We place TIG welding cells in small stainless-steel shops, keep them running under contract and build them ourselves, 24 a year. Our customers weld two channels, 50 × 40 × 2 mm, into an 80 × 50 mm tube, in lengths of 100 and 56 mm. The two seams lie on opposite sides.

We need a robot cell with two work stations, one for each length, that welds both seams after one loading, with filler wire and with argon inside the tube. Later parts will have seams elsewhere, so the torch must be able to come from any side. Our fitters replace motors, gearboxes, bearings and seals on site from trade catalogues; an arm that must go back to its maker is no use to us.

The cell works two shifts indoors, in fume and grinding dust. The booth exists: its roof is 2,478 mm up, and a 30 mm light curtain stands 1,100 mm before the stations (ISO 13855). So do the cabinets: a controller for six 200 V servos and a 200 A welding set. Air comes at 5 bar. If air or power fails, the work must stay where it is. Tools fit ISO 9409-1-40-4-M6; the arm's foot takes four M16 screws on a 300 mm square.

We have a general machine, sheet-metal and welding shop. Foundries, forges, moulders, platers, printers, gear cutters and catalogue dealers are within a day.

| Target | Value |
|---|---|
| Payload at the tool flange | 6 kg |
| Load on each work holder | 500 N |
| Bringing the second seam to the torch | 3 s at most |
| Height of the work when loaded | 850 to 1,100 mm |
| Electrode's return to a seam | ±0.3 mm |
| Width with boxes and hoses | 2,500 mm at most |
| Mass without cabinets | 800 kg at most |
| Foot on the frame near the floor | 1,000 N |
| Parts and labour | €40,000 at most |

# The design

**Where the arm stands**

The seams are short and straight, so the welding is easy. The hard part is reaching two stations and showing both sides of each tube within 2,500 mm. A gantry would weld today's tubes, but it can't bring the torch in from any side. I need six axes, which is also what the controller drives.

My first idea is to put the arm between the stations. The work sits about 375 mm from the cell's middle. If the seams had to be even 600 mm from the waist axis, each station would move out by some 225 mm and the cell would pass 2,700 mm. So the arm goes behind, with its waist 1,060 mm from the line of the station spindles.

The pedestal is 550 mm high, which puts the shoulder at 980 mm, level with the upper seam. With links of 580 and 662 mm (650 forward, 125 up), the shoulder reaches 1,242 mm to the wrist. The worst demand is the far end of the 100 mm tube, turned over, with the torch lifted 120 mm: 1,141 mm.

**Turning the work over**

The seams are opposite, so each station needs two positions, 180° apart. A servo positioner would need a seventh and an eighth drive, which the controller lacks and the cost aim won't bear. Air does it. A cylinder on a crank loses its torque at both dead points, just where the holder must settle, so I use a rack and pinion.

A cylinder lying outward from the column would reach 935 + 471 = 1,406 mm from the middle, or 2,812 mm for the pair. It stands on top of the column instead and ends at 1,900 mm, well under the roof.

The bore is 63 mm and the pinion's pitch radius 75 mm. On the weaker rod side, 2,803 mm² × 0.5 MPa × 75 mm gives 105 N m; I count on 95 after friction. Halfway round, 500 N acts 90 mm off the axis, which is 45 N m, and the 13 kg shelf adds 12. Half a turn uses 236 mm of the 350 mm stroke. A stop arm meets shock absorbers at 150 mm radius, where the cylinder's 117 N m becomes 780 N.

The holder overhangs its column. 500 N at the shelf's tip, 506 mm from the inner bearing, bends the 50 mm C45 spindle by 253 N m, or 21 MPa. The holder's weight adds less than that again.

**Holding the tube**

Two 40 mm cylinders shut the jaws. The rear one runs to the end of its stroke at 5 bar and is the datum, with about 560 N. The front one presses at 3 bar with about 330 N, so it can't push the datum back. Copper blocks close the tube's ends, carry it and let argon through; weld metal doesn't fuse to them. The shelf has a window, through which the torch reaches the second seam. The weld return is screwed to the rear jaw, which keeps the intended current path out of the spindle bearings.

**The arm, axis by axis**

The fitters need catalogue parts, so I buy the servos, reducers, bearings and seals and make the links. Lost motion picks the large reducers: one arcminute at the waist moves a torch 1,140 mm away by 0.33 mm, or ±0.17. A gearbox with five would give 1.7 mm. So the first three axes get cycloidal units.

The link masses below are estimates, and the 6 kg has its centre 100 mm beyond the flange.

- Waist: no weight to lift. About 50 kg m² at full stretch reaches 150°/s in 0.19 s on the 690 N m peak.
- Shoulder: 9.81 × (13 × 0.29 + 22 × 0.66 + 8 × 1.03 + 2 × 1.24 + 6 × 1.44) = 369 N m, against 400 from the motor and 412 for the reducer.
- Elbow: about 116 N m, against 200.
- Roll and bend: 6 kg at 200 mm is 12 N m, and the wrist itself adds under 1, against 13 and 14. Roll has almost nothing left over.
- Twist: 7 N m, enough for 6 kg at 119 mm off the axis, though roll allows only some 50.

Both wrist motors sit in the forearm's collar and drive by belts, which keeps their weight near the elbow. The roll reducer is hollow, so their leads pass through it.

**What each piece is made from**

At 24 a year a die-casting tool never pays, and links milled from solid would waste most of the block. The links are sand cast and then milled on their seats. Base and turret are grey iron, since their weight hardly loads a drive. The castings beyond the shoulder are A356 aluminium. The lower arm is a hollow with 7 mm walls; the shoulder's 1,030 N m peak gives under 30 MPa at its middle, so I leave the alloy as cast and save a heat treatment. As cast it yields at about 80 MPa; fatigue at the cable holes is still to be worked out.

The station frames and the pedestal's rails share one hollow section, 80 × 40 × 3 mm, sawn and welded. Solid bar of that size would add about 20 kg a metre over 15 m, and put the cell near 930 kg. Columns and work holders are laser-cut plate, welded. The pedestal's 24 mm top is faced after welding, because the base needs a flat seat.

Torch and arm must stay apart electrically. A phenolic holder carries the torch, and an acetal disc behind the crash sensor is the second barrier.

**Lines, stopping and service**

Two looms leave the base's rear plate, lie in a loop round the waist reducer, rise through the turret and run inside the lower arm. Behind the elbow they sag, to give the elbow its range. The welding and wire lines run outside in clamps, where they can be changed without opening the arm.

On a stop the servos brake the arm, then lose power, and the holding brakes set. Dump valves vent each station, and pilot-operated checks then lock the air in the cylinders.

Pedestal, frames, columns and holders are welded and painted first. Base, waist reducer, turret, shoulder drive and lower arm follow. The elbow is built on the bench with its drives and bolted on, then come forearm, wrist, belts and looms. Gauge notches set each axis to zero. The stations are fitted out last: rack, cylinder, pinion and spindle, then the work holder, boxes and hoses. The roll motor's screws are reached through the elbow's tail; the motor comes out at the side, and its gear case stays in place.

The encoders keep their count on backup cells behind the base's rear plate. With one plug for them, a pack could be changed only with the controller on, beside the 200 V socket. So the battery board has two plugs, each behind a diode of its own. With the controller locked off, the fresh pack goes on before the old one comes off, and neither charges the other. That the encoders keep their count is to be tested.

**Check against the brief**

- Payload 6 kg: not shown, even standing still with its centre within 100 mm of the flange and 50 mm of its axis. Shoulder and roll have little or no margin on estimated masses. The links have to be weighed and roll needs a stronger drive; motion at full load is to be tested.
- Holder load 500 N: met with the load centred over the spindle's line; 57 N m of 95 at the pinion.
- Turning over: 2.4 s at 75°/s; the throttle setting is to be tested.
- Loading height: met; the tube's middle is at 955 mm.
- Return to a seam: not shown. Waist ±0.17 mm, and at one arcminute each the shoulder adds ±0.14 and the elbow ±0.12. All six axes have to be summed, then tested.
- Width: met, about 2,265 mm from the left spindle's end to the conduit on the right.
- Mass: about 620 kg by estimate; to be weighed.
- Step load: met; 1,000 N in the middle of the longest low rail, 640 mm between its legs, gives 160 N m and 12 MPa. The table post that stands on this rail presses with about 1.4 kN, by estimate, and adds some 15 MPa, against 235 at yield.
- Light curtain: the electrode can reach 438 mm past the stations' front. Adding 1,600 mm/s × 0.3 s and 128 mm for the curtain gives 1,046 of 1,100 mm. The 0.3 s stop is to be tested at full speed, full stretch and full load. The holding brakes alone won't give it: at about the motor's 2.4 N m, or 288 N m after the reducer, the waist takes 50 × 2.62 / 288 = 0.45 s, and the sum grows to 1,286 mm. So the safety relay first has the servos brake the arm on their peak torque, which stops the waist in 50 × 2.62 / 690 = 0.19 s, and cuts their power 0.3 s after it trips. The other 0.11 s must cover the response of curtain, relay and controller.
- Air or power failure: not shown. The checks lock the air, but seals leak. The holding time is to be tested; if it's short, tilt and jaws need rod locks.
- Tool flange and foot pattern: met; four M6 on a 40 mm circle, four 18 mm holes on a 300 mm square.
- Torch from any side: reach is worked out for today's seams only; other directions have to follow.
- Spares: met for motors, gearboxes, bearings and seals. The roll axis's spur gears and the stations' racks and pinions are our own make.
- Two shifts: the life of reducers, belts and looms is to be tested. Against fume and dust, the waist hood's open 9 mm vents need filters.
- Cost: not costed; parts and hours are yet to be priced. Air-driven tilt, sand castings, a shared tube section and laser-cut plate serve it.

Some weak spots stay open. Nothing parts the stations, so both are loaded while the arm stands still; whether that pace will do is the buyer's to say. Pointed straight up, the torch would reach 2,578 mm, above the roof; only the controller's limits prevent that, and they also keep the wrist off the turret. They must be safety-rated, or backed by hard stops.

design.py (build123d, millimetres) builds the pieces and their assembly, and ends with product, the parts list, where each made piece names the folder of its shop programs. Its other words: bodies: what moves as one, the first standing still; joins: how the copies of a body hold; joints: a tree, each at 0 in the pose drawn; stops: copies that meet at the end of a range; couples: gears, screws, belts and cables; cables: drawn only; order: each copy with the way it comes from, and how far; show: about six seconds of the product at work; stands: false if it is held, hung or bolted down; mounted: what a wall, door or bench holds; yearly: how many are made in a year; spec: the ratings, loads, sizes and flows of such a product; drives: what moves each axis; tools: tool points with their payload. Part 1 of 6:

FILE: design.py
"""Two-station TIG welding cell: a six-axis arm on a pedestal, and two air-driven tilt stations."""
import functools
import math
from bisect import bisect
from collections import defaultdict, namedtuple
from contextlib import contextmanager
from itertools import accumulate

from build123d import *


# ---- Arm: axes. A link's own frame has x along it, y up and z to the left.
ARM_Y, MOUNT_Z = 1320, 550
SHOULDER = (160, 430)
LOWER_ARM, ELBOW_RISE, FOREARM, WRIST = 580, 125, 650, 100
LEAN, SAG, BEND = 38, 5, 120

# ---- Bought drives, at their catalogue sizes
Cycloid = namedtuple("Cycloid", "flange pilot pcd screw thick rear out carrier out_pcd out_screw sleeve gear ratio")
J1_GEAR = Cycloid(170, 134, 152, 8, 22, 22, 44, 124, 104, 10, 30, 77, 120)
J2_GEAR = Cycloid(159, 126, 143, 8, 22, 22, 42, 116, 92, 10, 35, 100, 105)
J3_GEAR = Cycloid(133, 104, 119, 6, 20, 20, 38, 96, 74, 8, 30, 113, 105)
CASE_SCREWS, CARRIER_SCREWS = 12, 6
CARRIER_PIN, PIN_DEPTH = 30, 12  # the carrier centres each link; one diamond pin, as thick as the screws and between two of them, clocks it
PRESSED = {4: 3.97, 10: 9.97}  # a dowel's own seat is reamed under size; the piece that slips over it has H7
Wave = namedtuple("Wave", "flange thick pcd screw body depth out out_d out_pcd out_screw out_n bore shaft in_d in_end in_pcd ratio")
J4_GEAR = Wave(95, 8, 85, 4, 74, 25.5, 19, 62, 46, 4, 8, 21, 26, 34, 31.5, 27.5, 50)
J5_GEAR = Wave(80, 6, 70, 3, 60, 14, 14, 54, 40, 3, 8, 13, 17, 27, 19, 20.5, 100)
J6_GEAR = Wave(66, 6, 58, 3, 48, 26, 13, 42, 17, 4, 4, 0, 12, 10, 51, 0, 50)
WAVE_SCREWS = 8
PILOT_PLAY = 0.04  # comes off each bought pilot, h7, in its H7 seat
Servo = namedtuple("Servo", "frame pilot pilot_h pcd screw flange stator brake encoder encoder_d shaft shaft_l key")
SERVO_130 = Servo(130, 110, 5, 145, 8, 12, 125, 55, 30, 112, 22, 55, 6)
SERVO_80 = Servo(80, 70, 3, 90, 5, 8, 105, 50, 40, 68, 19, 35, 6)
SERVO_40 = Servo(40, 30, 2.5, 46, 4, 6, 52, 28, 20, 38, 8, 25, 0)
FLYING_LEADS, LEAD_OUTLET = {"power": 6, "encoder": 4}, (14, 7)  # the smallest has no sockets: its two leads leave sideways, by outlets of this length and height
LEAD_PLUG, LEAD_NOSE, LEAD_SOCKET = (10, 26), (7, 9), (9, 15, 11, 1.5)  # their plugs: diameter, length; the plug's nose; their sockets: thread, length behind the flange, flange, its thickness
SEAL_AT, SEAL_W, SEAL_RIM = 7, 7, 6  # input seal: from the motor's face, width, height over the sleeve
MARK_W, MARK_DEEP = 4, 3  # zero marks: at each axis two notches, one in each link, take one gauge blade when it stands at zero

# ---- Base; z up from the mounting face
BASE_SIDE, BASE_FOOT, BASE_BOLTS, BASE_SEAT = 340, 22, 300, 20
DRUM_R, DRUM_CORNER, DRUM_TOP, WELL_R, TOWER_R, TOWER_TOP = 162, 88, 166, 149, 88, 128
CORNER_ROOM = (290, 290, 70)  # cores the corners of drum and skirt
PLUG_BOX = (220, 250, 140)  # width, rear face, top
PLUG_WINDOW, PLUG_Z, PLUG_SCREWS = (180, 86), 76, (198, 96)
STOP_PAD, STOP_Y, STOP_Z, STOP_GROOVE = (196, 40), 222, 146, 4  # on the connector box, for the waist's stop and the earth screws: size, middle, top; depth of the stop's groove
STOP_FOOT, STOP_NECK, STOP_FINGER, STOP_SCREWS = (84, 14), 22, 57, 58  # the stop: width and height of its foot, and of its finger
BUFFER, EARTH_SCREWS = (16, 25, 4), [(-84, 0), (84, 0)]
BASE_PINS = [(-155, -60), (155, 60)]  # a round and a diamond pin in the pedestal
SOLE, DRAINS = (290, 6), (236, 9)  # relief under the base: diameter, depth; drains of the well: circle, diameter
STOCK = 3  # left on a casting where it is machined

# ---- Turret, in the links' frame
SKIRT_Y, DECK_Y, DECK_EDGE = 168, 215, 54
PILLAR_ROWS = [(y, -front, -rear, z0, z1, 5, 0) for y, rear, front, z0, z1 in [(198, 66, 236, -46, 104), (250, 62, 242, -52, 111), (296, 62, 244, -50, 111), (324, 62, 244, -43, 110), (358, 64, 244, -9, 108), (424, 74, 246, -2, 104)]]  # height, front and rear, z from and to
PILLAR_WALL, PANEL_BACK, PANEL_FLANK = 13, 235, 24  # the raised panel on its front: x of its root, and the lean of its flanks
PANEL_OUTLINE = [(-50, 244), (0, 242), (96, 245), (96, 402), (86, 433), (0, 435), (-14, 432), (-50, 372)]  # z, y at its root
CHIN, CHIN_SIDES = [(200, 203), (238, 206), (256, 256), (200, 256)], (76, -10)  # the step under the panel
STOP_TAB, STOP_TAB_W = [(150, 174), (238, 174, 4), (238, 210), (150, 210)], 20  # under the step: it meets the waist's stop
BARREL_R, BARREL_LEFT, J2_SEAT, J2_MOTOR = 95, 120, 82, -3
HATCH_X, HATCH_AT, HATCH, HATCH_WINDOW = 258, (32, 325), (66, 104), (38, 64)
HATCH_SCREWS, BUMPER_AT, BUMPER_SCREWS = (52, 88), (44, 408), 32
HARNESS_WINDOW = (-112, 44, 40)  # through the deck: x, length, width
LOOM_BRACKET, LOOM_SCREWS, LOOM_TIES, TIE_NOTCH = (25, 45), [(-124, 37), (-100, 37)], (19, 35), 2  # beside it: foot and height; x, z of the screws; heights of the ties
J1_OUTLET, OUTLET_GROOVE = -54, (8, 4)  # the waist's grease leaves above the reducer, by a groove in its seat and a plug in the deck
HOOD, HOOD_WALL, HOOD_DRAFT, HOOD_LUG = (-146, 52, -104, 92, 204), 5, 1.5, 8  # x from and to, z from and to, height
HOOD_SCREWS, HOOD_SEAT = [(x, z) for x in (-60, 30) for z in (-114, 102)], 6  # the milled seat reaches this far past each screw
GUIDE_SCREWS, GUIDE_H = [(-28, 128), (-28, 148)], 64

# ---- Lower arm: x, y from and to, z from and to, fullness
ARM_PARTING, ARM_WALL = 133, 7
ARM_ROWS = [(x, -w, w, z0, z1, 5, ARM_PARTING) for x, w, z0, z1 in [(-92, 92, 123, 177), (10, 92, 123, 177), (110, 80, 123, 176), (230, 68, 123, 171), (345, 63, 122.5, 163), (470, 63, 118, 151), (574, 66, 117, 140), (646, 66, 117, 139)]]
Hub = namedtuple("Hub", "x gear seat floor rim mouth")
HUBS = (Hub(0, J2_GEAR, J2_SEAT + J2_GEAR.out, 144, 180, 116), Hub(LOWER_ARM, J3_GEAR, 76 + J3_GEAR.out, 130, 142, 96))
DISH_R, GREASE_PLUG = 26, 10  # the middle of each hub is dished, round the reducer's grease inlet
HUB_HAUNCH = (140, 130)  # inside, the shoulder's hub runs out into the wall as a cone: its top, and the radius where it ends
ARM_CORE_ROWS = ARM_ROWS[:5] + [(x, -w, w, z0, z1, 5, ARM_PARTING) for x, w, z0, z1 in [(470, 63, 121, 150), (510, 63, 121, 145.5)]]  # the walls thicken toward the upper hub, and the hollow ends short of its faced rim
CLAMP_PADS, CLAMP_SCREWS, JOINER_PAD = [(245, 172), (468, 165)], 100, (312, 170)  # x, top
CLAMP, CLAMP_WAYS = (44, 118, 24), [(0, 25), (-32, 13), (32, 13)]  # half a clamp: length, width, height; its ways: y, diameter
MARK_LUG = (LOWER_ARM - 94, 40, 44, 80)  # reaches across the open reducer to the elbow's zero mark: x, length, width, face
ARM_EARTH = (175, -40, 176)  # boss of the earth screw
ARM_INLET, ARM_OUTLET, BRAKE_INLET = (-95, 20, 159), (300, 68, 144, 18), (150, 80, 149)  # the looms run inside: x, y and z of their holes, and the outlets' half pitch
GROMMET_HOLE = 25

# ---- Elbow housing
ELBOW_WALL = 7
ELBOW_ROWS = [(x, y0, y1, z0, z1, 3.5, 0) for x, y0, y1, z0, z1 in [(-113, 57, 193, -88, 56), (-50, 40, 200, -104, 54), (30, 20, 204, -112, 52), (115, 32, 200, -107, 55), (210, 55, 194, -94, 63), (317, 59, 191, -86, 64)]]
ELBOW_R, ELBOW_RIGHT, ELBOW_MOUTH, HIP_LEAN = 74, -150, 61, 6
HIP_ROWS = [(z, -r, r, -r, reach, (n, 2), 0) for z, r, reach, n in [(ELBOW_RIGHT - STOCK, ELBOW_R, 168, 3), (-140, 78, 184, 3), (-105, 85, 191, 3), (-50, 91, 190, 2.8), (0, 94, 178, 2.5), (40, 88, 128, 2.2), (79, 72, 73, 2)]]  # the barrel tapers both ways, and rises to the J4 tube: z, radius, height
LOBE, LOBE_SIDES, LOBE_TURN, LOBE_DRAFT = [(-72, 0), (-72, -116, 26), (84, -116, 36), (91, 12, 12), (0, 12)], (72, -26), -33, 2  # at the barrel's left; the looms come in through its floor
LOBE_HOLES = {"power": (-24, 14), "encoder": (-24, 47)}  # x, z
GEAR_TUBE, GEAR_TUBE_FLOOR = 57, 19  # carries the J3 motor from the reducer's seat, and holds the grease; its floor keeps the motor's screw holes blind
J3_SEAT, J3_MOTOR = HUBS[1].seat - J3_GEAR.out, -20
ELBOW_REAR, ELBOW_FRONT, J4_SEAT, BULKHEAD = -110, 314, 298, 280
REAR_WINDOW, REAR_SCREWS, REAR_COVER = (70, 80), [(z, y) for z in (-56, 28) for y in (-51, 51)], (-14, 132, 128, 46)  # a straight driver reaches the J4 motor's screws through this window
LID_AT, LID_Z, LID, LID_WINDOW, LID_ROWS = 196, -112, (192, 100), (166, 74), 86  # the pad of the J4 lid and cover
LID_SCREWS, LID_PINS, J4_COVER_SCREWS = ([(x, k * LID_ROWS / 2) for x in xs for k in (-1, 1)] for xs in ((55, 88), (71.5,), (-82, 39)))
FEEDER_AT, FEEDER_SPAN, FEEDER_W = (10, 122), 84, 100
FEEDER = [(0, -28), (40, -40), (50, -62), (97, -38), (76, 34), (92, 42), (66, 132), (-18, 150), (-18, 88), (0, 84)]  # its two leaning cases: out from the housing, and up
HOLDER_AT, HOLDER_Z, HOLDER_SCREWS = (272, ELBOW_RISE), 68, (50, 0)
BULGE = (235, 60, 90, 84, 30, -52)  # under the J4 tube: x, y, length, height, z left and right
BULGE_BOSS = (236, 48, 52, 30, -118)  # the cone round its drain screw: x, y, diameter at root and tip, z of the tip
J4_TEETH, J4_PINION, J4_FACE = 52, 26, 10  # module 1
BUSH = dict(flange=36, thick=2, d=20, bore=17.5, long=76)  # keeps the harness off the J4 reducer's running shaft
J4_CASE = dict(wide=70, high=28.7, floor=8, pocket=57, blind=25.5)  # the closed case of the J4 gears
J4_GASKET, J4_SEAL, J4_FOOT = (58, 66, 2, 1.3), (20, 30, 5), (14.5, 52, 26)  # bore, diameter, thickness, recess; shaft, rim, width; the foot's middle, screws, dowels
J4_MOTOR = (J4_SEAT - J4_GEAR.in_end - 23, -(J4_TEETH + J4_PINION) / 2)  # x, z

# ---- Forearm and wrist
FORE_PARTING, FORE_WALL, FORE_REAR, COLLAR_FRONT = -56, 6, ELBOW_FRONT + 1, 422
COVER_Z, BEAM_SLANT, COVER_WALL = -70, 10, 4.5  # the beam's outer face: z at the wrist, and its angle to the axis
COLLAR_ROWS = [(x, y0, y1, -190, z1, (4, 9), FORE_PARTING) for x, y0, y1, z1 in [(FORE_REAR - 5, -80, 70, 55), (365, -80, 72, 56), (COLLAR_FRONT, -77, 71, 53)]]
BEAM_ROWS = [(x, -w, w, z0, z1, (5, 9), FORE_PARTING) for x, w, z0, z1 in [(404, 62, -160, -48), (480, 61, -146, -48), (590, 58, -124, -40), (648, 58, -114, -40), (708, 58, -110, -40)]]
HORN_ROWS = [(x, -w, w, -64, z1, 3.5, FORE_PARTING) for x, w, z1 in [(406, 59, 45), (480, 57.5, 40), (560, 56, 37)]]  # the sleeve round the hollow, cut back on the slant
HORN_RIM, HORN_RAKE = [(438, -75), (444, -40, 30), (534, 30, 30), (548, 75)], 12  # x and y of that cut beside the beam, and its lean to the left
HOLLOW = (96, -40, 30, 554)  # height, z from and to, and its front end
PORT, PORT_X, PORT_Z = (84, 58), 414, -4  # in the hollow's floor; through it a driver reaches the screws on the J4 reducer
FORE_ROOM = (329, 408, -49)  # x from and to, floor
CHANNELS, MOTOR_WINDOW = [(408, 606, 88, -55), (590, 640, 54, -67), (408, 432, 94, -55)], (52, 106)  # for the belts, wider where they leave the motors: x from and to, width, floor
COVER_ROWS = [(x, -w, w, -h, 20, 2.3, STOCK) for x, w, h in [(-344, 60, 14), (-295, 60, 20), (-225, 59.5, 27), (-120, 57.5, 28), (-12, 57, 33), (58, 57, 33)]]  # x from the wrist, along the slant
COVER_RIB = [(x, -w, w, -h, -2, 3, -8) for x, w, h in [(-305, 20, 22), (-225, 22, 31), (-120, 18, 31.5), (-50, 14, 33)]]
COVER_SCREWS = [(-332, 0)] + [(x, y) for x, w in ((-215, 51), (-100, 50), (22, 42)) for y in (-w, w)]
J5_SEAT, BELT_TEETH, BELT_PITCH, BELT_W, BELT_SPAN = -50, 36, 3, 6, 282
WRIST_DRIVES = {"J5": (28, -64, -75), "J6": (-28, -75, -86)}  # the motors lie one over the other in the collar: y, motor face, belt middle
MOTOR_X = FOREARM - math.sqrt(BELT_SPAN ** 2 - WRIST_DRIVES["J5"][0] ** 2)
MOTOR_PLATE, MOTOR_PLATE_SCREWS, MOTOR_POCKET = (48, 80), 64, (84, 58)
WRIST_R, WRIST_RIGHT, WRIST_LEFT, WRIST_FLOOR, WRIST_MOUTH, NOSE_R, J6_SEAT = 58, -38, 38, -28, 60, 36, 64
WRIST_CAP_PCD, WRIST_BEARINGS, BEARING_SEAT, BEARING_SLIP = 69, (-33, 24), 18.99, 19.02  # bearing 6800: seat M7 in the cap; H7 in the body, with retaining compound
MITRE_TEETH, MITRE_MODULE, MITRE_BACK = 20, 1.5, 27.5
GEAR_SHIM = -MITRE_BACK - WRIST_BEARINGS[0] - 5  # sets the mesh, and takes the gear's thrust to the bearing
GEAR_SPACER = J6_SEAT - J6_GEAR.depth - 0.1 - MITRE_BACK - GEAR_SHIM  # with a shim, from the second mitre gear to its shaft's shoulder
WRIST_SEAL, WRIST_FILLER = (10, 14, 3), (-16, 0)  # keep the mitre gears' grease from the belts, and let it in
TOOL_PCD, TOOL_RECESS, TOOL_DOWEL = 40, 25, 6  # ISO 9409-1-40-4-M6
ADAPTER_T, ADAPTER_GRIP, SENSOR_L, SENSOR_PCD, TORCH_L, NOZZLE_L, STICK_OUT = 20, 6, 66, 58, 90, 48, 8
ADAPTER_D, SENSOR_PILOT, SENSOR_PIN, INSERT = 72, (20, 4), 22.5, (5, 8)
TORCH_HOLDER = (44, 24)  # insulates the torch from the crash sensor: diameter, length
ARC_GAP, POOL, WIRE_ANGLE, WIRE_OUT = 2, 5, 60, 14  # the pool's width; the filler wire's angle to the electrode, and its free length to the pool

# ---- Stations: x outward from the cell's middle, y from the spindle
STATION_Y, HALF_DEPTH = 260, 260
TUBE, TUBE_WALL = (80, 40), 3
FRAME_IN, TABLE_IN, FRAME_OUT = 210, 690, 1010
RAIL_Z, TABLE_Z = 170, 735
THIN, SHEET, GAUGE_7, QUARTER, PLATE, THICK, INCH = 1.52, 3.04, 4.76, 6.35, 12.7, 19.05, 25.4
TABLE_TOP = TABLE_Z + PLATE
COLUMN_X, COLUMN_Y, COLUMN_TOE, COLUMN_TOP, WEB_Y = (810, 935), (-152, 118), -195, 1425, -133
COLUMN_FOOT = TABLE_TOP + PLATE
COLUMN_BOLTS = [(x, y) for x in (786, 872) for y in (-172, 70)]  # from below
SPINDLE_Z, SPINDLE_D, SPINDLE_X = 990, 50, (665, 1080)
SPINDLE_FIT = SPINDLE_D - 0.04  # ground, to slide into bearings and hubs
KEY_W, KEY_H, KEY_SEAT, KEY_FIT, KEYWAY_W = 14, 9, 5.5, 13.97, 14.1  # DIN 6885, seat P9, keyway D10
BEARING_BOLTS = 111  # UCF210
RACK_X, RACK_MODULE, PINION_TEETH, RACK_W, RACK_D, RACK_Z = 880, 3, 50, 35, 40, (719, 1119)
PINION_R = RACK_MODULE * PINION_TEETH / 2
RACK_BACK, ROD_Y = RACK_MODULE - PINION_R - RACK_D, -96
INNER_RING = (3, 54.6)  # of a spindle bearing, from its flange
HUB_X, HUB_D, HUB_PCD, FACE_PLATE_D, FIXTURE_BOLTS = (690, COLUMN_X[0] - INNER_RING[1]), 100, 76, {"left": 260, "right": 316}, (130, 120)
DIAMOND_LAND, DIAMOND_PLAY = 3, 0.05  # a diamond pin's lands: their width, and how far they lie under its size (d8)
FIXTURE_PINS, PIN_OUT = (144, 0), 12  # a round and a diamond pin, 33 clear of the ribs, shut in between two blind holes
HUB_BLOCKS, HUB_BLOCK_R = {"left": (30, 62, INCH), "right": (50, 84, 60)}, 52  # behind the face plate, from this radius: width, length, height
STOP_X, STOP_R, STOP_ARM, STOP_LUG = 850.5, 150, 15, (-55, 50)  # the tilt's stops stand inside the column; their lugs' face and height
STOP_TOP = 915
STOP_THREAD, STOP_COLLAR = (20, 1.5), (25, 24)  # shock absorbers
GUARD = [(COLUMN_X[1] + SHEET / 2, 101), (COLUMN_X[1] + SHEET / 2, 190), (757, 190), (693, 150), (693, 88)]
GUARD_SHORT = 772  # the right one ends here
GUARD_GAP = 10  # the left one's lower corner is cut back this far from the face plate's rim
GUARD_SILL, GUARD_SCREWS = 1070, [(109, z) for z in (800, 1120, 1390)]
Ram = namedtuple("Ram", "bore stroke side length cap bolts screw collar collar_h rod shoulder thread pitch thread_l out")
TILT_RAM = Ram(63, 350, 75, 471, 40, 56.5, 8, 45, 27, 20, 37, 16, 1.5, 32, 261)  # ISO 15552
CLAMP_RAM = Ram(40, 25, 54, 130, 33, 38, 6, 35, 20, 16, 30, 12, 1.25, 24, 22)  # ISO 15552
BACK_X, BACK_HALF, BACK_TOP, SHELF_Z, WORK_Z = HUB_X[0] - INCH - THICK, 130, 1150, 900, 955
Row = namedtuple("Row", "x work jaw step front rear sensor")  # x; the work's length; the jaw's width, height and depth; depth of its step; width and height of both uprights; the sensor's size
ROWS = {"left": Row(372, 100, (130, 136, 70), 26, (84, 116), (140, 142), (112, 56, 28)), "right": Row(375, 56, (70, 144, 32), 12, (68, 128), (96, 156), (78, 40, 28))}
ROW_X, SHELF_TIP, JAW_GRIP = {side: row.x for side, row in ROWS.items()}, {"left": 282, "right": 290}, 92  # the jaws are stepped back from this height, out of the torch's way
WORK_W, WORK_H, WORK_T = 40, 50, 2  # each of two channels that are welded into a tube along the spindle: one seam lies on top at each of the tilt's stops
CLAMP_OUT = {"front": CLAMP_RAM.out, "rear": CLAMP_RAM.stroke}  # the rear jaw runs to the end of its stroke and is the datum; the front one presses the work against it
CLAMP_AT = {side: {end: WORK_W + row.jaw[2] + CLAMP_RAM.shoulder + out for end, out in CLAMP_OUT.items()} for side, row in ROWS.items()}
SEAM_WINDOW = (46, 32)  # its length over the work's, and width: the torch reaches the lower seam through it once the fixture is turned over
RETURN_CLIPS = {"left": (525, 198), "right": (470, 118)}  # each holds the weld return at the shelf's edge that sinks as the fixture tilts
PANEL_SCREWS, REGULATOR_SCREWS = (-110, 110), (-25, 25)
RIVET_HOLE, RIVET_HEAD = 9, 0.6  # blind rivet nut M6, reduced head

# ---- Pedestal, boxes and instruction sheets
PEDESTAL, PEDESTAL_LEG, PEDESTAL_RAIL, POST_Z = (440, 480), 50, 185, (400, 880)
PEDESTAL_T, PEDESTAL_HOLE, PEDESTAL_EARTH = 24, 260, (145, 205)  # the top is faced after welding; the base drains through it
CABLE_POST, CABLE_POST_SCREWS = 40, (420, 505)  # it is screwed to its leg once the top is faced
LINE_EYE, LINE_EYES_Z = (44, 60, 32), (590, 850)  # two eyes on it lead the torch lines, which slide in them: bore, outside, distance from the post
Case = namedtuple("Case", "w h depth screws")
LOWER_BOX, LOWER_AT = Case(240, 525, 148, (180, 479)), (925, 382)
UPPER_BOX, UPPER_AT = Case(270, 445, 150, (210, 399)), (1135, 35, 1357)
BOX_LIP, BOX_SCREWS, GLAND_Z = 36, [(x, y) for x in (-18, 18) for y in (-140, 215)], 62
CONDUIT_D, CORD_D = 32, 10  # the conduit's bore of 27 is 42% full: two leads of 10, two of 6 and two of 4
Gland = namedtuple("Gland", "thread bore across nut")
GLANDS = {"Gland": Gland(25, 19, 34, "Gland nut"), "Cord gland": Gland(25, CORD_D, 34, "Gland nut"), "Conduit gland": Gland(40, CONDUIT_D + 1, 50, "Conduit nut")}
TOP_ENTRIES, SIDE_ENTRIES = (-55, 55), {"booth": -210, "mains": -150, "upper box": -90, "controller": -30}  # of the lower box
EARTH_BOX, EARTH_COVER, STUD_HOLE = (-150, 100), (-20, -195), 4.95  # clinch studs M5
GASKET_T, GASKET_GAP, GASKET_W = 3, 2, 12  # under the lower cover: free, squeezed, width at the sides
CONTROLS = {"Power supply": (-35, 150, 110, 125, 100), "PLC": (-18, 10, 150, 90, 75), "Safety relay": (-60, -105, 45, 100, 110), "Terminal row": (-35, -195, 100, 45, 48)}  # x, y, width, height, depth
POST_AT, POST_D = (990, 5), 60
POST_BRACE = (46, 90)  # under the head: width, height
POST_FOOT_SCREWS, POST_HEAD_SCREWS = [(x, y) for x in (-35, 4) for y in (45, 105)], [(x, y) for x in (20, 64) for y in (-44, 44)]
DOOR_PARTS = {"Part counter": [(35, 160)], "Red lamp": [(20, 85)], "Push button": [(20, 25), (20, -25), (-40, 25), (-40, -25)], "Stop button": [(-10, -115)]}
HANDLE_AT, HANDLE_SPAN = (-58, 120), 96
LONG_RAIL, SHORT_RAIL = (-845, 1180, 450, 2292, 10), (-85, 550, 400, 2450, 18)  # x from and to, y, z, diameter
ROOF_Z, HANGERS_X, HANGER_FOOT = 2478, (20, 440), 34  # two hangers behind the large sleeve carry both rails from the booth's roof
HOLDERS = {"Blue frame": (490, 385, 260), "Large sleeve": (465, 345, 300), "Small sleeve": (310, 250, 170)}  # width, height, between the rings
FRAME_BORDER, RING_WIRE, EYE_D, EYE_DROP = 26, 1.6, 8, 9

CLEAR = {3: 3.4, 4: 4.5, 5: 5.5, 6: 6.6, 8: 9, 10: 11, 12: 13.5, 14: 15.5, 16: 18}
PITCH = {3: 0.5, 4: 0.7, 5: 0.8, 6: 1.0, 8: 1.25, 10: 1.5, 12: 1.75, 14: 2.0, 16: 2.0}
CAP_HEAD = {3: (5.5, 2.5), 4: (7, 3), 5: (8.5, 4), 6: (10, 5), 8: (13, 6), 10: (16, 8), 12: (18, 10), 14: (21, 12), 16: (24, 14)}
WASHERS = {6: (6.4, 12, 1.6), 8: (8.4, 16, 1.6), 10: (10.5, 20, 2)}
BUTTON_HEAD = {3: (5.7, 1.65, 2), 4: (7.6, 2.2, 2.5), 5: (9.5, 2.75, 3), 6: (10.5, 3.3, 4)}
UP = (Align.CENTER, Align.CENTER, Align.MIN)
DOWN = (Align.CENTER, Align.CENTER, Align.MAX)
CUT = Mode.SUBTRACT
X, Y, Z = Vector(1, 0, 0), Vector(0, 1, 0), Vector(0, 0, 1)


# ======== Features
def face(origin, out, along=None):
    """A face to work on: its z points out of the metal."""
    return Plane(origin, x_dir=along or (Y if abs(out.X) > 0.9 else X), z_dir=out).location


def level(z, x=0, y=0, out=1):
    return face((x, y, z), Z * out)


def ring(d, n, start=0):
    return [(d / 2 * math.cos(math.radians(start + 360 * k / n)), d / 2 * math.sin(math.radians(start + 360 * k / n))) for k in range(n)]


def grid(w, h):
    return sorted({(i * w / 2 + 0.0, j * h / 2 + 0.0) for i in (-1, 1) for j in (-1, 1)})


def turned(*profile):
    """A solid about z from (radius, z) corners; a third number rounds that corner."""
    with BuildPart() as solid:
        with BuildSketch(Plane.XZ) as half:
            Polygon(*[p[:2] for p in profile], align=None)
            for r, z, radius in (p for p in profile if len(p) > 2):
                fillet(half.vertices().sort_by_distance((r, z))[0], radius)
        revolve(axis=Axis.Z)
    return solid.part


def outline(*corners):
    """A sketch from (x, y) corners; a third number rounds that corner."""
    with BuildSketch() as shape:
        Polygon(*[p[:2] for p in corners], align=None)
        for x, y, radius in (p for p in corners if len(p) > 2):
            fillet(shape.vertices().sort_by_distance((x, y))[0], radius)
    return shape.sketch


def prism(on, sketch, height, taper=0):
    with BuildPart() as solid:
        with BuildSketch(Plane(on)):
            add(sketch)
        extrude(amount=height, taper=taper)
    return solid.part


def pad(on, w, h, r, height, taper=0):
    """A rectangle with round corners, standing on a face."""
    return prism(on, outline(*[(i * w / 2, j * h / 2, r) for i, j in ((-1, -1), (1, -1), (1, 1), (-1, 1))]), height, taper)


def block(x0, x1, y0, y1, z0, z1):
    return Solid.make_box(x1 - x0, y1 - y0, z1 - z0, Plane((x0, y0, z0)))


def cut_at(on, spots, tool):
    add([tool.moved(on * Pos(x, y)) for x, y in spots], mode=CUT)


def holes(on, spots, d, depth):
    cut_at(on, spots, Solid.make_cylinder(d / 2, depth, Plane((0, 0, -depth))))


def tapped(on, spots, d, depth):
    """Blind holes that end in the drill's point."""
    cut_at(on, spots, turned((0, 0), (d / 2, 0), (d / 2, -depth), (0, -depth - 0.3 * d)))


def bores(on, *steps, over=0, lead=0.5):
    """A stepped bore of (diameter, depth) pairs, each with a lead-in; over: how far it also clears above the face."""
    profile, top = [(0, over)] + [(steps[0][0] / 2 + lead, over)] * bool(over), 0
    for d, depth in steps:
        profile += [(d / 2 + lead, -top), (d / 2, -top - lead)] if lead else [(d / 2, -top)]
        profile.append((d / 2, -depth))
        top = depth
    cut_at(on, [(0, 0)], turned(*profile, (0, -top)))


def zero_marks(piece):
    add([pad(floor, long, MARK_W, 1.8, 12) for floor, long, _ in MARKS[piece]], mode=CUT)


def carrier_pin(gear, turn=0):
    return ring(gear.out_pcd, 1, CARRIER_PIN + turn)


def motor_seat(servo, gear, through):
    """The steps of the bore behind a servo's flange: pilot, seal, sleeve."""
    return (servo.pilot, servo.pilot_h + 1), (gear.sleeve + 2 * SEAL_RIM, SEAL_AT + SEAL_W), (gear.sleeve + 4, through)


def strip(line, t, r):
    """The section of a sheet t thick that is bent along a middle line, with inside radius r."""
    points, sides = [Vector(p) for p in line], ([], [])
    ways = [(b - a).normalized() for a, b in zip(points, points[1:])]
    for k, p in enumerate(points):
        a, b = ways[max(k - 1, 0)], ways[min(k, len(ways) - 1)]
        shift, turn = Z.cross(a + b) * (t / 2 / (1 + a.dot(b))), a.cross(b).Z
        for side, sign in zip(sides, (1, -1)):
            q = p + shift * sign
            side.append((q.X, q.Y) + ((r if turn * sign > 0 else r + t,) if abs(turn) > 1e-6 else ()))
    return outline(*sides[0], *sides[1][::-1])


def gear_outline(module, teeth, backlash):
    """Involute teeth of 20 degrees, the first on +x."""
    pitch, alpha = module * teeth / 2, math.radians(20)
    base, root, tip = pitch * math.cos(alpha), pitch - 1.25 * module, pitch + module
    involute = lambda r: math.tan(a := math.acos(min(base / r, 1))) - a
    half = lambda r: (math.pi * module / 2 - backlash) / (2 * pitch) + involute(pitch) - involute(r)
    at = lambda r, a: Vector(r * math.cos(a), r * math.sin(a))
    flank, edges = (root, (root + tip) / 2, tip), []
    for k in range(teeth):
        a, step = 2 * math.pi * k / teeth, 2 * math.pi / teeth
        edges += [Edge.make_three_point_arc(*[at(r, a - half(r)) for r in flank]), Edge.make_three_point_arc(at(tip, a - half(tip)), at(tip, a), at(tip, a + half(tip))),
                  Edge.make_three_point_arc(*[at(r, a + half(r)) for r in flank[::-1]]), Edge.make_three_point_arc(at(root, a + half(root)), at(root, a + step / 2), at(root, a + step - half(root)))]
    return Face(Wire(edges))


def section(x, y0, y1, z0, z1, n, mid, slope, side):
    """The outline across X at x: y0 to y1 wide at height mid, z0 to z1 high. n: 2 an ellipse, 3 full, 6 nearly square; (above, below) if they differ. Both halves lean in from mid by slope, the draft."""
    y, half, edges = (y0 + y1) / 2, (y1 - y0) / 2, []
    for high, power in zip((z1 - mid, z0 - mid), n if isinstance(n, tuple) else (n, n)):
        if abs(high) < 1e-6:
            edges.append(Edge.make_line((x, y1, mid), (x, y0, mid)))
            continue
        lean = min(slope * abs(high), 0.6 * half)
        turns = [k * math.pi / 400 for k in range(401)]
        rise = [abs(math.sin(t)) ** (2 / power) if 0 < k < 400 else 0 for k, t in enumerate(turns)]
        fine = [Vector(x, y + (half - lean * r) * math.copysign(abs(math.cos(t)) ** (2 / power), math.cos(t)), mid + high * r) for t, r in zip(turns, rise)]
        run = [0, *accumulate((b - a).length for a, b in zip(fine, fine[1:]))]
        spots = [(bisect(run, s := run[-1] * k / 12) - 1, s) for k in range(1, 12)]
        points = [fine[0], *(fine[i] + (fine[i + 1] - fine[i]) * ((s - run[i]) / (run[i + 1] - run[i])) for i, s in spots), fine[-1]]
        ways = [Vector(0, -lean, way * high).normalized() * (run[-1] / 12) for way in (1, -1)]
        edges.append(Edge.make_spline(points, ways, parameters=list(range(13)), scale=False))
    return Wire([edges[side < 0], Edge.make_line((x, y0, mid), (x, y1, mid))] if side else edges)


def rounded(s, depth, how):
    """Rows that close the end s over depth: a "dome", a barrel about "y" or "z" (which narrows at its tip, for draft), or "flat" with an edge of that radius."""
    x, y0, y1, z0, z1, n, mid = s
    y, out = (y0 + y1) / 2, []
    for f in (0.12, 0.2, 0.3, 0.4, 0.5, 0.6, 0.7, 0.8, 0.87, 0.93, 0.97, 0.99, 1):
        fy, fz = {"dome": (f, f), "y": (1, f), "z": (f, 1 - (1 - f) ** 4 * 1.3), "flat": (1, 1)}[how]
        edge = abs(depth) * (1 - f) * (how == "flat")
        out.append((x + depth * (1 - math.sqrt(1 - f * f)), y + (y0 - y) * fy + edge, y + (y1 - y) * fy - edge, mid + (z0 - mid) * fz + edge, mid + (z1 - mid) * fz - edge, n, mid))
    return out


def even(rows):
    """Rows at even steps, on curves that pass through the given ones and never overshoot them: a loft through uneven sections bulges."""
    flat = [(*r[:5], *(r[5] if isinstance(r[5], tuple) else (r[5], r[5])), r[6]) for r in rows]
    steps = [math.hypot(b[0] - a[0], max(abs(v - u) for u, v in zip(a[1:5], b[1:5]))) for a, b in zip(flat, flat[1:])]
    rates = [[(v - u) / h for u, v in zip(a, b)] for a, b, h in zip(flat, flat[1:], steps)]
    slopes = [rates[0], *([2 * p * q / (p + q) if p * q > 0 else 0 for p, q in zip(a, b)] for a, b in zip(rates, rates[1:])), rates[-1]]
    out, count = [], min(max(round(sum(steps) / 15), 20), 40)
    for i in range(count):
        s, k = i * sum(steps) / (count - 1), 0
        while k < len(steps) - 1 and s > steps[k]:
            s, k = s - steps[k], k + 1
        t, h = s / steps[k], steps[k]
        r = [(1 + 2 * t) * (1 - t) ** 2 * a + t * (1 - t) ** 2 * h * p + t * t * (3 - 2 * t) * b + t * t * (t - 1) * h * q for a, b, p, q in zip(flat[k], flat[k + 1], slopes[k], slopes[k + 1])]
        out.append((*r[:5], (r[5], r[6]), r[7]))
    return out


def laid(rows, wall, start, end, past):
    rows = [(*r[:5], r[5] if len(r) > 5 else 2.5, r[6] if len(r) > 6 else (r[3] + r[4]) / 2) for r in rows]
    if wall:
        slope = lambda k, i: (rows[min(k + 1, len(rows) - 1)][i] - rows[max(k - 1, 0)][i]) / (rows[min(k + 1, len(rows) - 1)][0] - rows[max(k - 1, 0)][0])
        rows = [(r[0], *(r[i] + wall * math.hypot(1, slope(k, i)) * (1 if i % 2 else -1) for i in range(1, 5)), *r[5:]) for k, r in enumerate(rows)]
    for way, how in ((1, start), (-1, end)):
        first, rest = (rows[0], rows[1:]) if way > 0 else (rows[-1], rows[-2::-1])
        first = (first[0] + way * (wall if how else -past * bool(wall)), *first[1:])
        rows = ((rounded(first, way * max(how[0] - wall, 1), how[1]) if how else [first]) + rest)[::way]
    return even(rows)


def body(rows, wall=0.0, start=None, end=None, side=0, past=1.0, draft=1.5, at=Plane.XY):
    """A smooth solid along X through rows (x, y0, y1, z0, z1, n, mid); n and mid may be left off; mid = z0 (a flat bottom) is for solid bodies with square or dome ends only.
    start, end: (depth, "dome", "y", "z" or "flat") closes that end inside the first or last x, round or with an edge radius, and the next row lies further in than depth; None cuts it square and leaves it open.
    With wall: the room inside, which runs past an open end. side: 1 or -1 gives only what lies above or below mid; a room then reaches 1 past it, so that a half shell is the one less the other. at: where X, Y and Z lie."""
    rows = [(*r[:6], r[6] - side * bool(wall)) for r in laid(rows, wall, start, end, past)]
    near = [(rows[max(k - 1, 0)], rows[min(k + 1, len(rows) - 1)]) for k in range(len(rows))]
    steep = [min(math.hypot(1, max(abs(b[1] - a[1]), abs(b[2] - a[2])) / (b[0] - a[0])), 4) for a, b in near]
    return Solid.make_loft([at * section(*r, math.tan(math.radians(draft)) * s, side) for r, s in zip(rows, steep)])


# ======== Castings of the arm: each is its skin less its room, then machined
MARKS = {  # each notch's floor, with x along it, its length and its depth
    "Base": [(level(DRUM_TOP - MARK_DEEP, 7 - DRUM_R), 20, MARK_DEEP)],
    "Turret": [(face((0, SKIRT_Y + MARK_DEEP, DRUM_R - 7), -Y, Z), 20, MARK_DEEP), (level(BARREL_LEFT - MARK_DEEP, SHOULDER[0] - BARREL_R + 7, SHOULDER[1]), 20, MARK_DEEP)],
    "Lower arm": [(face((0, 86, 129), -Z, Y), 20, 6), (level(MARK_LUG[3] + MARK_DEEP, MARK_LUG[0] - 14, 0, -1), 20, MARK_DEEP)],
    "Elbow housing": [(face((0, -108, LOBE_SIDES[0] - MARK_DEEP), Z, Y), 24, MARK_DEEP), (face((ELBOW_FRONT - MARK_DEEP, ELBOW_RISE + 62, 0), X), 14, MARK_DEEP)],
    "Forearm": [(face((FORE_REAR + MARK_DEEP, 62, 0), -X), 14, MARK_DEEP), (face((FOREARM, WRIST_R - 4, -49), Z, Y), 14, 6)],
    "Wrist body": [(face((0, WRIST_R - 4, WRIST_RIGHT + MARK_DEEP), -Z, Y), 14, MARK_DEEP), (face((J6_SEAT - MARK_DEEP, -NOSE_R, 0), X), 8, MARK_DEEP)],
    "Tool flange": [(level(WRIST - J6_SEAT - J6_GEAR.out - 8, -26), 8, 8)]}
BASE_PAD = level(STOP_Z, y=STOP_Y)


@functools.cache
def base_skin():
    width, rear, top = PLUG_BOX
    with BuildPart() as skin:
        add(pad(level(BASE_FOOT, out=-1), BASE_SIDE, BASE_SIDE, 22, BASE_FOOT + STOCK, 1.5))
        add(pad(level(BASE_FOOT), 2 * DRUM_R, 2 * DRUM_R, DRUM_CORNER, DRUM_TOP + STOCK - BASE_FOOT, 1.2))
        fillet(skin.faces().filter_by(Plane.XY).sort_by(Axis.Z)[1].inner_wires()[0].edges(), 5)
        add(turned((0, -STOCK), (SOLE[0] / 2, -STOCK), (SOLE[0] / 2 - 4, SOLE[1], 3), (0, SOLE[1])), mode=CUT)
        for out, height in ((1, top - BASE_FOOT), (-1, BASE_FOOT - 6)):  # connector box
            add(pad(level(BASE_FOOT, y=rear + STOCK + 2 - 70, out=out), width, 140, 6, height, 1.2))
        add(pad(level(top - 1, y=STOP_Y), *STOP_PAD, 8, STOP_Z + STOCK - top + 1, 1.5))
    return skin.part


def corner_rooms(on, high):
    with BuildPart() as rooms:
        add(pad(on, *CORNER_ROOM, high))
        holes(on * Pos(0, 0, high), [(0, 0)], 2 * WELL_R - 24, high)
    return rooms.part


@functools.cache
def base_room():
    """The cable well round the reducer's tower, the tower's hollow and the connector box."""
    top = DRUM_TOP + STOCK + 1
    with BuildPart() as room:
        add(turned((0, BASE_FOOT), (TOWER_R - 27, BASE_FOOT, 6), (J1_GEAR.pilot / 2 - STOCK, TOWER_TOP + STOCK), (TOWER_R, TOWER_TOP + STOCK), (TOWER_R + 2, BASE_FOOT, 6), (WELL_R - 2, BASE_FOOT, 6), (WELL_R, top), (0, top)))
        add(corner_rooms(level(BASE_FOOT), DRUM_TOP - BASE_FOOT - 10))
        add(pad(face((0, WELL_R - 40, PLUG_Z), Y), *PLUG_WINDOW, 14, PLUG_BOX[1] - WELL_R + 50))
    return room.part


BASE_REAR, STOP_SEAT = face((0, PLUG_BOX[1], PLUG_Z), Y), level(STOP_Z - STOP_GROOVE, y=STOP_Y)
BASE_PORT = face((0, TOWER_R - 2, 45), Y)  # grease inlet under the reducer, behind the connector plate
TURRET_PORT, ELBOW_PORT = face((SHOULDER[0] - BARREL_R + 2, SHOULDER[1], 38), -X), face((90, 0, 28), X)  # grease outlets


def grease_port(on, depth):
    holes(on * Pos(0, 0, 6), [(0, 0)], GREASE_PLUG, depth + 6)


def make_base():
    with BuildPart() as base:
        add(base_skin())
        add(base_room(), mode=CUT)
        add([block(-200, 200, -200, 300, -20, 0), block(-200, 200, -200, 300, DRUM_TOP, 200), block(-200, 200, PLUG_BOX[1], 300, 0, 200)], mode=CUT)
        holes(level(TOWER_TOP + 10), [(0, 0)], 2 * TOWER_R + 10, 10)
        bores(level(TOWER_TOP), (J1_GEAR.pilot, J1_GEAR.rear + 2))
        tapped(level(TOWER_TOP), ring(J1_GEAR.pcd, CASE_SCREWS), J1_GEAR.screw, 19)
        holes(level(BASE_FOOT + 1), grid(BASE_BOLTS, BASE_BOLTS), 30, BASE_FOOT + 1 - BASE_SEAT)
        holes(level(BASE_SEAT), grid(BASE_BOLTS, BASE_BOLTS), CLEAR[16], BASE_SEAT)
        holes(level(BASE_FOOT), ring(DRAINS[0], 4, 45), DRAINS[1], BASE_FOOT)
        tapped(BASE_REAR, grid(*PLUG_SCREWS), 5, 13)
        add(pad(BASE_PAD, STOP_PAD[0] + 10, STOP_PAD[1] + 10, 4, 10), mode=CUT)
        add(pad(STOP_SEAT, STOP_FOOT[0] + 0.3, STOP_PAD[1] + 20, 7, 10), mode=CUT)
        tapped(STOP_SEAT, grid(STOP_SCREWS, 0), 8, 18)
        grease_port(BASE_PORT, 30)
        tapped(BASE_PAD, EARTH_SCREWS, 5, 12)
        tapped(level(0, out=-1), [(x, -y) for x, y in BASE_PINS], 10, 14)  # reamed H7
        zero_marks("Base")
    return base.part


UPRIGHT = face((0, 0, 0), Y)  # turns a solid about z into one about the waist's axis


STANDING = Plane((0, 0, 0), x_dir=Y, z_dir=Z)  # lays a body's x along the waist's axis


def lean(at, way, slope=0.02):
    """The wedge that gives a face its draft, on both sides of the parting. at: a point of the face on the parting."""
    wedge = Face(Wire.make_polygon([Vector(at) + way * u + Z * z for u, z in ((0, 0), (-300 * slope, 300), (50, 300), (50, -300), (-300 * slope, -300))]))
    return Solid.extrude(wedge.moved(Pos(way.cross(Z) * -600)), way.cross(Z) * 1200)


@functools.cache
def turret_skin():
    (sx, sy), r, low = SHOULDER, DRUM_R - 1, SKIRT_Y - 2 * STOCK
    with BuildPart() as skirt:
        add(prism(UPRIGHT * level(low), outline((r, 0), (r - 4, r, DRUM_CORNER), (4 - r, r, DRUM_CORNER), (-r, 0), (4 - r, -r, DRUM_CORNER), (r - 4, -r, DRUM_CORNER)), DECK_Y + 6 - low))
        fillet(skirt.edges().group_by(Axis.Y)[-1], 12)
        add(lean((0, DECK_Y + 5, 0), Y), mode=CUT)
    with BuildPart() as panel:
        add(prism(face((PANEL_BACK, 0, 0), X), outline(*[(y, z) for z, y in PANEL_OUTLINE[::-1]]), HATCH_X + STOCK + 2 - PANEL_BACK, PANEL_FLANK))
        add([lean((HATCH_X + STOCK + 1, 0, 0), X), lean((PANEL_BACK + 0.5, 0, 0), -X)], mode=CUT)
    with BuildPart() as skin:
        add(skirt.part)
        add(body(PILLAR_ROWS, start=(22, "z"), at=STANDING))
        add(turned((0, J2_MOTOR - STOCK), (BARREL_R - 0.3, J2_MOTOR - STOCK), (BARREL_R, 0), (BARREL_R - 3, BARREL_LEFT, 4), (0, BARREL_LEFT)).moved(Pos(sx, sy)))
        add(panel.part)
        add([prism(level(0), outline(*CHIN), z, 1.5) for z in CHIN_SIDES])
        add([prism(level(0), outline(*STOP_TAB), k * STOP_TAB_W / 2, 2) for k in (-1, 1)])
    return skin.part


@functools.cache
def turret_room():
    """Under the deck and inside the pillar."""
    hub = J1_GEAR.carrier / 2 + 7
    with BuildPart() as pillar:
        add(body(PILLAR_ROWS, PILLAR_WALL, at=STANDING))
        add(block(0, 300, DECK_Y + 14, 372, -100, 150), mode=Mode.INTERSECT)
        add(pad(TURRET_HATCH * Pos(0, -14, -PILLAR_WALL), 58, 96, 10, -30))
        holes(level(150, *SHOULDER), [(0, 0)], 2 * BARREL_R - 4, 250)
    with BuildPart() as room:
        add(turned((hub, SKIRT_Y - 8), (WELL_R + 1, SKIRT_Y - 8), (WELL_R - 1, DECK_Y - 16, 6), (hub + 2, DECK_Y - 16, 6)).moved(UPRIGHT))
        add(corner_rooms(UPRIGHT * level(SKIRT_Y + 8), DECK_Y - SKIRT_Y - 24))
        add(pad(face((109, DECK_Y - 24, 30), Y), 56, 76, 14, 50))
        add(pillar.part)
        add(pad(TURRET_HATCH * Pos(0, 0, -24), *HATCH_WINDOW, 8, 32))
    return room.part


@functools.cache
def shoulder_room():
    """The cored bore of the shoulder's barrel, with its grease chamber."""
    g, wall, chamber = J2_GEAR, J2_MOTOR + 24, BARREL_R - 15
    return turned((0, J2_MOTOR - 8), (g.sleeve / 2 - 1, J2_MOTOR - 8), (g.sleeve / 2 - 1, wall - 5), (chamber - 20, wall - 5), (chamber - 15, wall), (chamber, wall, 6), (chamber, J2_SEAT - 24, 6), (g.pilot / 2 - STOCK, J2_SEAT - 24),
                  (g.pilot / 2 - STOCK, J2_SEAT + STOCK), (g.flange / 2 + 2, J2_SEAT + STOCK), (g.flange / 2 + 3, BARREL_LEFT + 2), (0, BARREL_LEFT + 2)).moved(Pos(*SHOULDER))


TURRET_HATCH = face((HATCH_X, HATCH_AT[1], HATCH_AT[0]), X, -Z)
TURRET_BUMPER = face((HATCH_X, BUMPER_AT[1], BUMPER_AT[0]), X, -Z)
DECK = face((0, DECK_Y, 0), Y)  # on it a place (x, z) is the spot (x, -z)
CARRIER_Y, J1_SINK = TOWER_TOP + J1_GEAR.out, 15


def on_deck(places):
    return [(x, -z) for x, z in places]

def make_turret():
    with BuildPart() as turret:
        add(turret_skin())
        add([turret_room(), shoulder_room()], mode=CUT)
        add([block(-200, DECK_EDGE, DECK_Y, DECK_Y + 20, -200, 200), block(-200, 200, SKIRT_Y - 20, SKIRT_Y, -200, 200), block(HATCH_X, 300, 230, 450, -70, 110)], mode=CUT)
        bores(face((0, SKIRT_Y, 0), -Y), (J1_GEAR.carrier, CARRIER_Y - SKIRT_Y))
        bores(DECK, *motor_seat(SERVO_80, J1_GEAR, DECK_Y - CARRIER_Y))
        holes(DECK * Pos(0, 0, 8), ring(J1_GEAR.out_pcd, CARRIER_SCREWS, 30), 17.5, J1_SINK + 8)
        holes(DECK, ring(J1_GEAR.out_pcd, CARRIER_SCREWS, 30), CLEAR[J1_GEAR.out_screw], DECK_Y - CARRIER_Y)
        tapped(DECK, ring(SERVO_80.pcd, 4, 45), SERVO_80.screw, 16)
        add(pad(DECK * Pos(HARNESS_WINDOW[0], 0), *HARNESS_WINDOW[1:], 10, -20), mode=CUT)
        tapped(DECK, on_deck(HOOD_SCREWS + GUIDE_SCREWS + LOOM_SCREWS), 5, 11)
        seat, motor = level(J2_SEAT, *SHOULDER), level(J2_MOTOR, *SHOULDER, -1)
        holes(seat * Pos(0, 0, 8), [(0, 0)], J2_GEAR.flange + 2, 8)
        bores(seat, (J2_GEAR.pilot, J2_GEAR.rear + 2))
        tapped(seat, ring(J2_GEAR.pcd, CASE_SCREWS), J2_GEAR.screw, 19)
        add(pad(motor, SERVO_130.frame + 6, SERVO_130.frame + 6, 10, 20), mode=CUT)
        bores(motor, *motor_seat(SERVO_130, J2_GEAR, 23))
        tapped(motor, ring(SERVO_130.pcd, 4, 45), SERVO_130.screw, 19)
        tapped(TURRET_HATCH, grid(*HATCH_SCREWS), 4, 11)
        tapped(TURRET_BUMPER, grid(BUMPER_SCREWS, 0), 4, 9)
        grease_port(TURRET_PORT, 16)
        seat, (wide, deep) = face((0, CARRIER_Y, 0), Y), OUTLET_GROOVE
        add(pad(seat * Pos((J1_OUTLET - 14) / 2, 0), -J1_OUTLET - 6, wide, 3.5, deep), mode=CUT)
        holes(DECK, [(J1_OUTLET, 0)], GREASE_PLUG, 14)
        holes(DECK, [(J1_OUTLET, 0)], GREASE_PLUG - PITCH[GREASE_PLUG], DECK_Y - CARRIER_Y)
        tapped(face((0, CARRIER_Y, 0), -Y), [(x, -y) for x, y in carrier_pin(J1_GEAR, 90)], J1_GEAR.out_screw, 14)  # reamed H7
        zero_marks("Turret")
    return turret.part


ARM_ENDS = dict(start=(92, "z"), end=(66, "z"))
ARM_PADS = [(x, top, CLAMP_SCREWS, 6) for x, top in CLAMP_PADS] + [(*JOINER_PAD, 64, 5)]  # x, top, span and size of the screws
PAD_SLOPE = math.tan(math.radians(1.5))
ARM_PORTS = [(face(at, out + Z * PAD_SLOPE), grid(2 * half, 0), deep) for at, out, half, deep in
             (((ARM_INLET[0], 0, ARM_INLET[2]), -X, ARM_INLET[1], 22), (ARM_OUTLET[:3], Y, ARM_OUTLET[3], 20), (BRAKE_INLET, Y, 0, 20))]  # face of a pad, its holes, their depth


@functools.cache
def lower_arm_skin():
    with BuildPart() as skin:
        add(body(ARM_ROWS, **ARM_ENDS))
        for hub in HUBS:
            inner, outer = hub.gear.carrier / 2 + 10, hub.mouth / 2 + 14
            add(turned((0, hub.seat - 3 - STOCK), (inner, hub.seat - 3 - STOCK), (inner + 2, ARM_PARTING - 3), (outer, ARM_PARTING + 3), (outer - 1.5, hub.rim + STOCK), (0, hub.rim + STOCK)).moved(Pos(hub.x, 0)))
            add(turned((0, hub.seat - 7), (DISH_R, hub.seat - 7), (DISH_R - 3, hub.seat + 3, 3), (0, hub.seat + 3)).moved(Pos(hub.x, 0)), mode=CUT)
        for x, top, span, _ in ARM_PADS:
            add([turned((0, ARM_PARTING + 4), (11, ARM_PARTING + 4), (9.5, top + STOCK), (0, top + STOCK)).moved(Pos(x, y)) for _, y in grid(0, span)])
        for on, spots, deep in ARM_PORTS:
            (x, y, z), out = (on * Pos(0, 0, (on.position.Z - ARM_PARTING) * PAD_SLOPE - deep / 2)).position, (on * Pos(Z)).position - on.position
            size = (2 * spots[-1][0] + 38, deep)[::-1 if abs(out.X) > 0.5 else 1]
            add([pad(level(ARM_PARTING, x, y), *size, 3, high, 1.5) for high in (z + 18 - ARM_PARTING, -7)])
        x, long, wide, z = MARK_LUG
        add(pad(level(ARM_PARTING - 8, x, 0, -1), long + 3, wide + 3, 8, ARM_PARTING - 8 - z, 2))
        add(turned((0, -20), (10, -20), (9, STOCK), (0, STOCK)).moved(Pos(*ARM_EARTH)))
    return skin.part


@functools.cache
def lower_arm_room():
    with BuildPart() as room:
        add(body(ARM_CORE_ROWS, ARM_WALL, start=ARM_ENDS["start"], past=0))
        x, long, wide, z = MARK_LUG
        add(pad(level(ARM_PARTING, x, 0, -1), long - 9, wide - 9, 15, ARM_PARTING - z - 7))
        for x, top, span, d in ARM_PADS:
            holes(level(top, x), grid(0, span), 16, 2 * d + 7)
        add(pad(level(HUBS[1].floor + STOCK, HUBS[1].x - 56), 48, 60, 6, 5))  # the core leaves by the upper hub's mouth
        hub, (top, reach) = HUBS[0], HUB_HAUNCH
        add(turned((0, 60), (reach, 60), (reach, ARM_ROWS[0][3] + ARM_WALL - 1), (hub.mouth / 2 + 2, top, 6), (hub.mouth / 2 - 3, hub.floor + STOCK), (0, hub.floor + STOCK)), mode=CUT)
        for hub in HUBS:
            add(turned((0, hub.floor - 3), (DISH_R - 3, hub.floor - 3, 3), (DISH_R, hub.floor + STOCK + 2), (hub.mouth / 2 - STOCK, hub.floor + STOCK + 2), (hub.mouth / 2 - STOCK + 0.5, hub.rim + STOCK + 1), (0, hub.rim + STOCK + 1)).moved(Pos(hub.x, 0)))
    return room.part


def cap_screws(hub):
    return ring(hub.mouth + 13, 4, 45)


def make_lower_arm():
    with BuildPart() as arm:
        add(lower_arm_skin())
        add(lower_arm_room(), mode=CUT)
        for hub in HUBS:
            g, rim, boss = hub.gear, level(hub.rim, hub.x), level(hub.seat - 3, hub.x, 0, -1)
            holes(rim * Pos(0, 0, 8), [(0, 0)], hub.mouth + 32, 8)
            bores(rim, (hub.mouth, hub.rim - hub.floor))
            tapped(rim, cap_screws(hub), 4, 9)
            holes(boss * Pos(0, 0, 8), [(0, 0)], g.carrier + 26, 8)
            bores(boss, (g.carrier, 3))
            holes(level(hub.floor, hub.x), [(0, 0)], GREASE_PLUG, hub.floor - hub.seat)
            holes(level(hub.floor, hub.x), ring(g.out_pcd, CARRIER_SCREWS), CLEAR[g.out_screw], hub.floor - hub.seat)
            holes(level(hub.floor, hub.x), carrier_pin(g), g.out_screw, hub.floor - hub.seat)  # reamed H7
        for x, top, span, d in ARM_PADS:
            holes(level(top + 8, x), grid(0, span), 24, 8)
            tapped(level(top, x), grid(0, span), d, 2 * d + 3)
        for on, spots, deep in ARM_PORTS:
            tapped(on * Pos(0, 0, 1), spots, GROMMET_HOLE, deep + 1)
        holes(Pos(*ARM_EARTH) * Pos(0, 0, 8), [(0, 0)], 22, 8)
        tapped(Pos(*ARM_EARTH), [(0, 0)], 5, 11)
        zero_marks("Lower arm")
    return arm.part


ELBOW_NOSE, ELBOW_TAIL = face((ELBOW_FRONT, ELBOW_RISE, 0), X), face((ELBOW_REAR, ELBOW_RISE, 0), -X, Z)
ELBOW_LID, ELBOW_HOLDER = level(LID_Z, LID_AT, ELBOW_RISE, -1), level(HOLDER_Z, *HOLDER_AT)
ELBOW_FEEDER, FEEDER_SCREWS = level(ELBOW_RIGHT, *FEEDER_AT, -1) * Rot(0, 0, -LOBE_TURN), ring(FEEDER_SPAN, 2, LOBE_TURN)
ELBOW_DRAIN = level(BULGE_BOSS[4], *BULGE_BOSS[:2], -1)
ELBOW_PADS = [(ELBOW_LID, LID, 48), (ELBOW_HOLDER, (HOLDER_SCREWS[0] + 22, 30), 16)]
HIP, LOBE_FRAME = Plane((0, 0, 0), x_dir=Z, z_dir=ring(2, 1, 90 - HIP_LEAN)[0]), Rot(0, 0, LOBE_TURN)
LOBE_PORTS = {kind: LOBE_FRAME * Pos(x, LOBE[1][1]) * Rot(-LOBE_DRAFT, 0, 0) * face((0, 0, z), -Y) for kind, (x, z) in LOBE_HOLES.items()}


def lobe(wall):
    with BuildPart() as solid:
        with BuildSketch() as shape:
            add(outline(*LOBE))
            offset(amount=-wall)
        for z in LOBE_SIDES:
            add(prism(LOBE_FRAME, shape.sketch, z - math.copysign(wall, z), LOBE_DRAFT))
        fillet(solid.edges().group_by(Axis.Z)[0] + solid.edges().group_by(Axis.Z)[-1], 2 if wall else 6)
    return solid.part


def bulge(wall):
    (x, y, long, high, *sides), (*_, root, tip, end) = BULGE, BULGE_BOSS
    with BuildPart() as solid:
        for z in sides:
            add(pad(level(0, x, y), long - 2 * wall, high - 2 * wall, 16 - wall, z - math.copysign(wall, z), 3))
        add(turned((0, end - sides[1] - 10), (root / 2 - 1.05 * wall, end - sides[1] - 10), (tip / 2 - wall, -1.5 * wall, 4), (0, -1.5 * wall)).moved(ELBOW_DRAIN))
    return solid.part


@functools.cache
def elbow_skin():
    with BuildPart() as skin:
        add(body(ELBOW_ROWS))
        add(body(HIP_ROWS, draft=0, at=HIP))
        add([lobe(0), bulge(0)])
        for on, (w, h), deep in ELBOW_PADS:
            add(pad(on * Pos(0, 0, -deep), w + 3, h + 3, 10, deep + STOCK, 1.5))
    return skin.part


@functools.cache
def elbow_room():
    """The J4 tube, the barrel round the J3 motor and its gear tube, and the lobe."""
    g, wall, land = J3_GEAR, J3_MOTOR - STOCK, ELBOW_RIGHT + 14
    with BuildPart() as hip:
        add(body(HIP_ROWS, ELBOW_WALL, draft=0, at=HIP))
        add(block(-200, 200, -200, 250, ELBOW_RIGHT + ELBOW_WALL, J3_SEAT - 19), mode=Mode.INTERSECT)
        holes(level(land), [(0, 0)], 2 * ELBOW_R + 12, 20)
        holes(ELBOW_FEEDER, FEEDER_SCREWS, 18, 16)
    with BuildPart() as room:
        add(body(ELBOW_ROWS, ELBOW_WALL))
        add([block(-200, ELBOW_REAR + 14, -50, 250, -200, 200), block(BULKHEAD, 400, -50, 250, -200, 200)], mode=CUT)
        add([hip.part, lobe(ELBOW_WALL), bulge(ELBOW_WALL)])
        add(turned((0, wall), (GEAR_TUBE, wall, 4), (GEAR_TUBE, J3_SEAT - 20), (g.flange / 2 + 4, J3_SEAT - 20), (g.flange / 2 + 4, 100), (0, 100)), mode=CUT)
        holes(ELBOW_PORT * Pos(0, 0, 5), [(0, 0)], 20, 45)  # a boss from the gear tube to the wall
        add(turned((0, ELBOW_RIGHT - STOCK - 1), (ELBOW_MOUTH, ELBOW_RIGHT - STOCK - 1), (ELBOW_MOUTH, land + 1), (0, land + 1)))
        add(turned((0, wall - 2), (g.sleeve / 2 - 1, wall - 2), (g.sleeve / 2 - 1, J3_MOTOR + GEAR_TUBE_FLOOR), (g.pilot / 2 - STOCK, J3_MOTOR + GEAR_TUBE_FLOOR, 4), (g.pilot / 2 - STOCK, J3_SEAT + STOCK + 1), (0, J3_SEAT + STOCK + 1)))
        add(turned((0, STOCK + 1), (J4_GEAR.flange / 2 - 2, STOCK + 1), (J4_GEAR.flange / 2 - 2, J4_SEAT - ELBOW_FRONT + STOCK), (J4_GEAR.body / 2 - STOCK, J4_SEAT - ELBOW_FRONT + STOCK), (J4_GEAR.body / 2 - STOCK, -40), (0, -40)).moved(ELBOW_NOSE))
        add(pad(ELBOW_TAIL * Pos(REAR_COVER[0], 0, -20), *REAR_WINDOW, 14, 21 + STOCK))
        add(pad(ELBOW_LID * Pos(0, 0, -50), *LID_WINDOW, 8, 51 + STOCK))
    return room.part


ELBOW_CAP_SCREWS = ring(2 * ELBOW_MOUTH + 14, 4, 45)
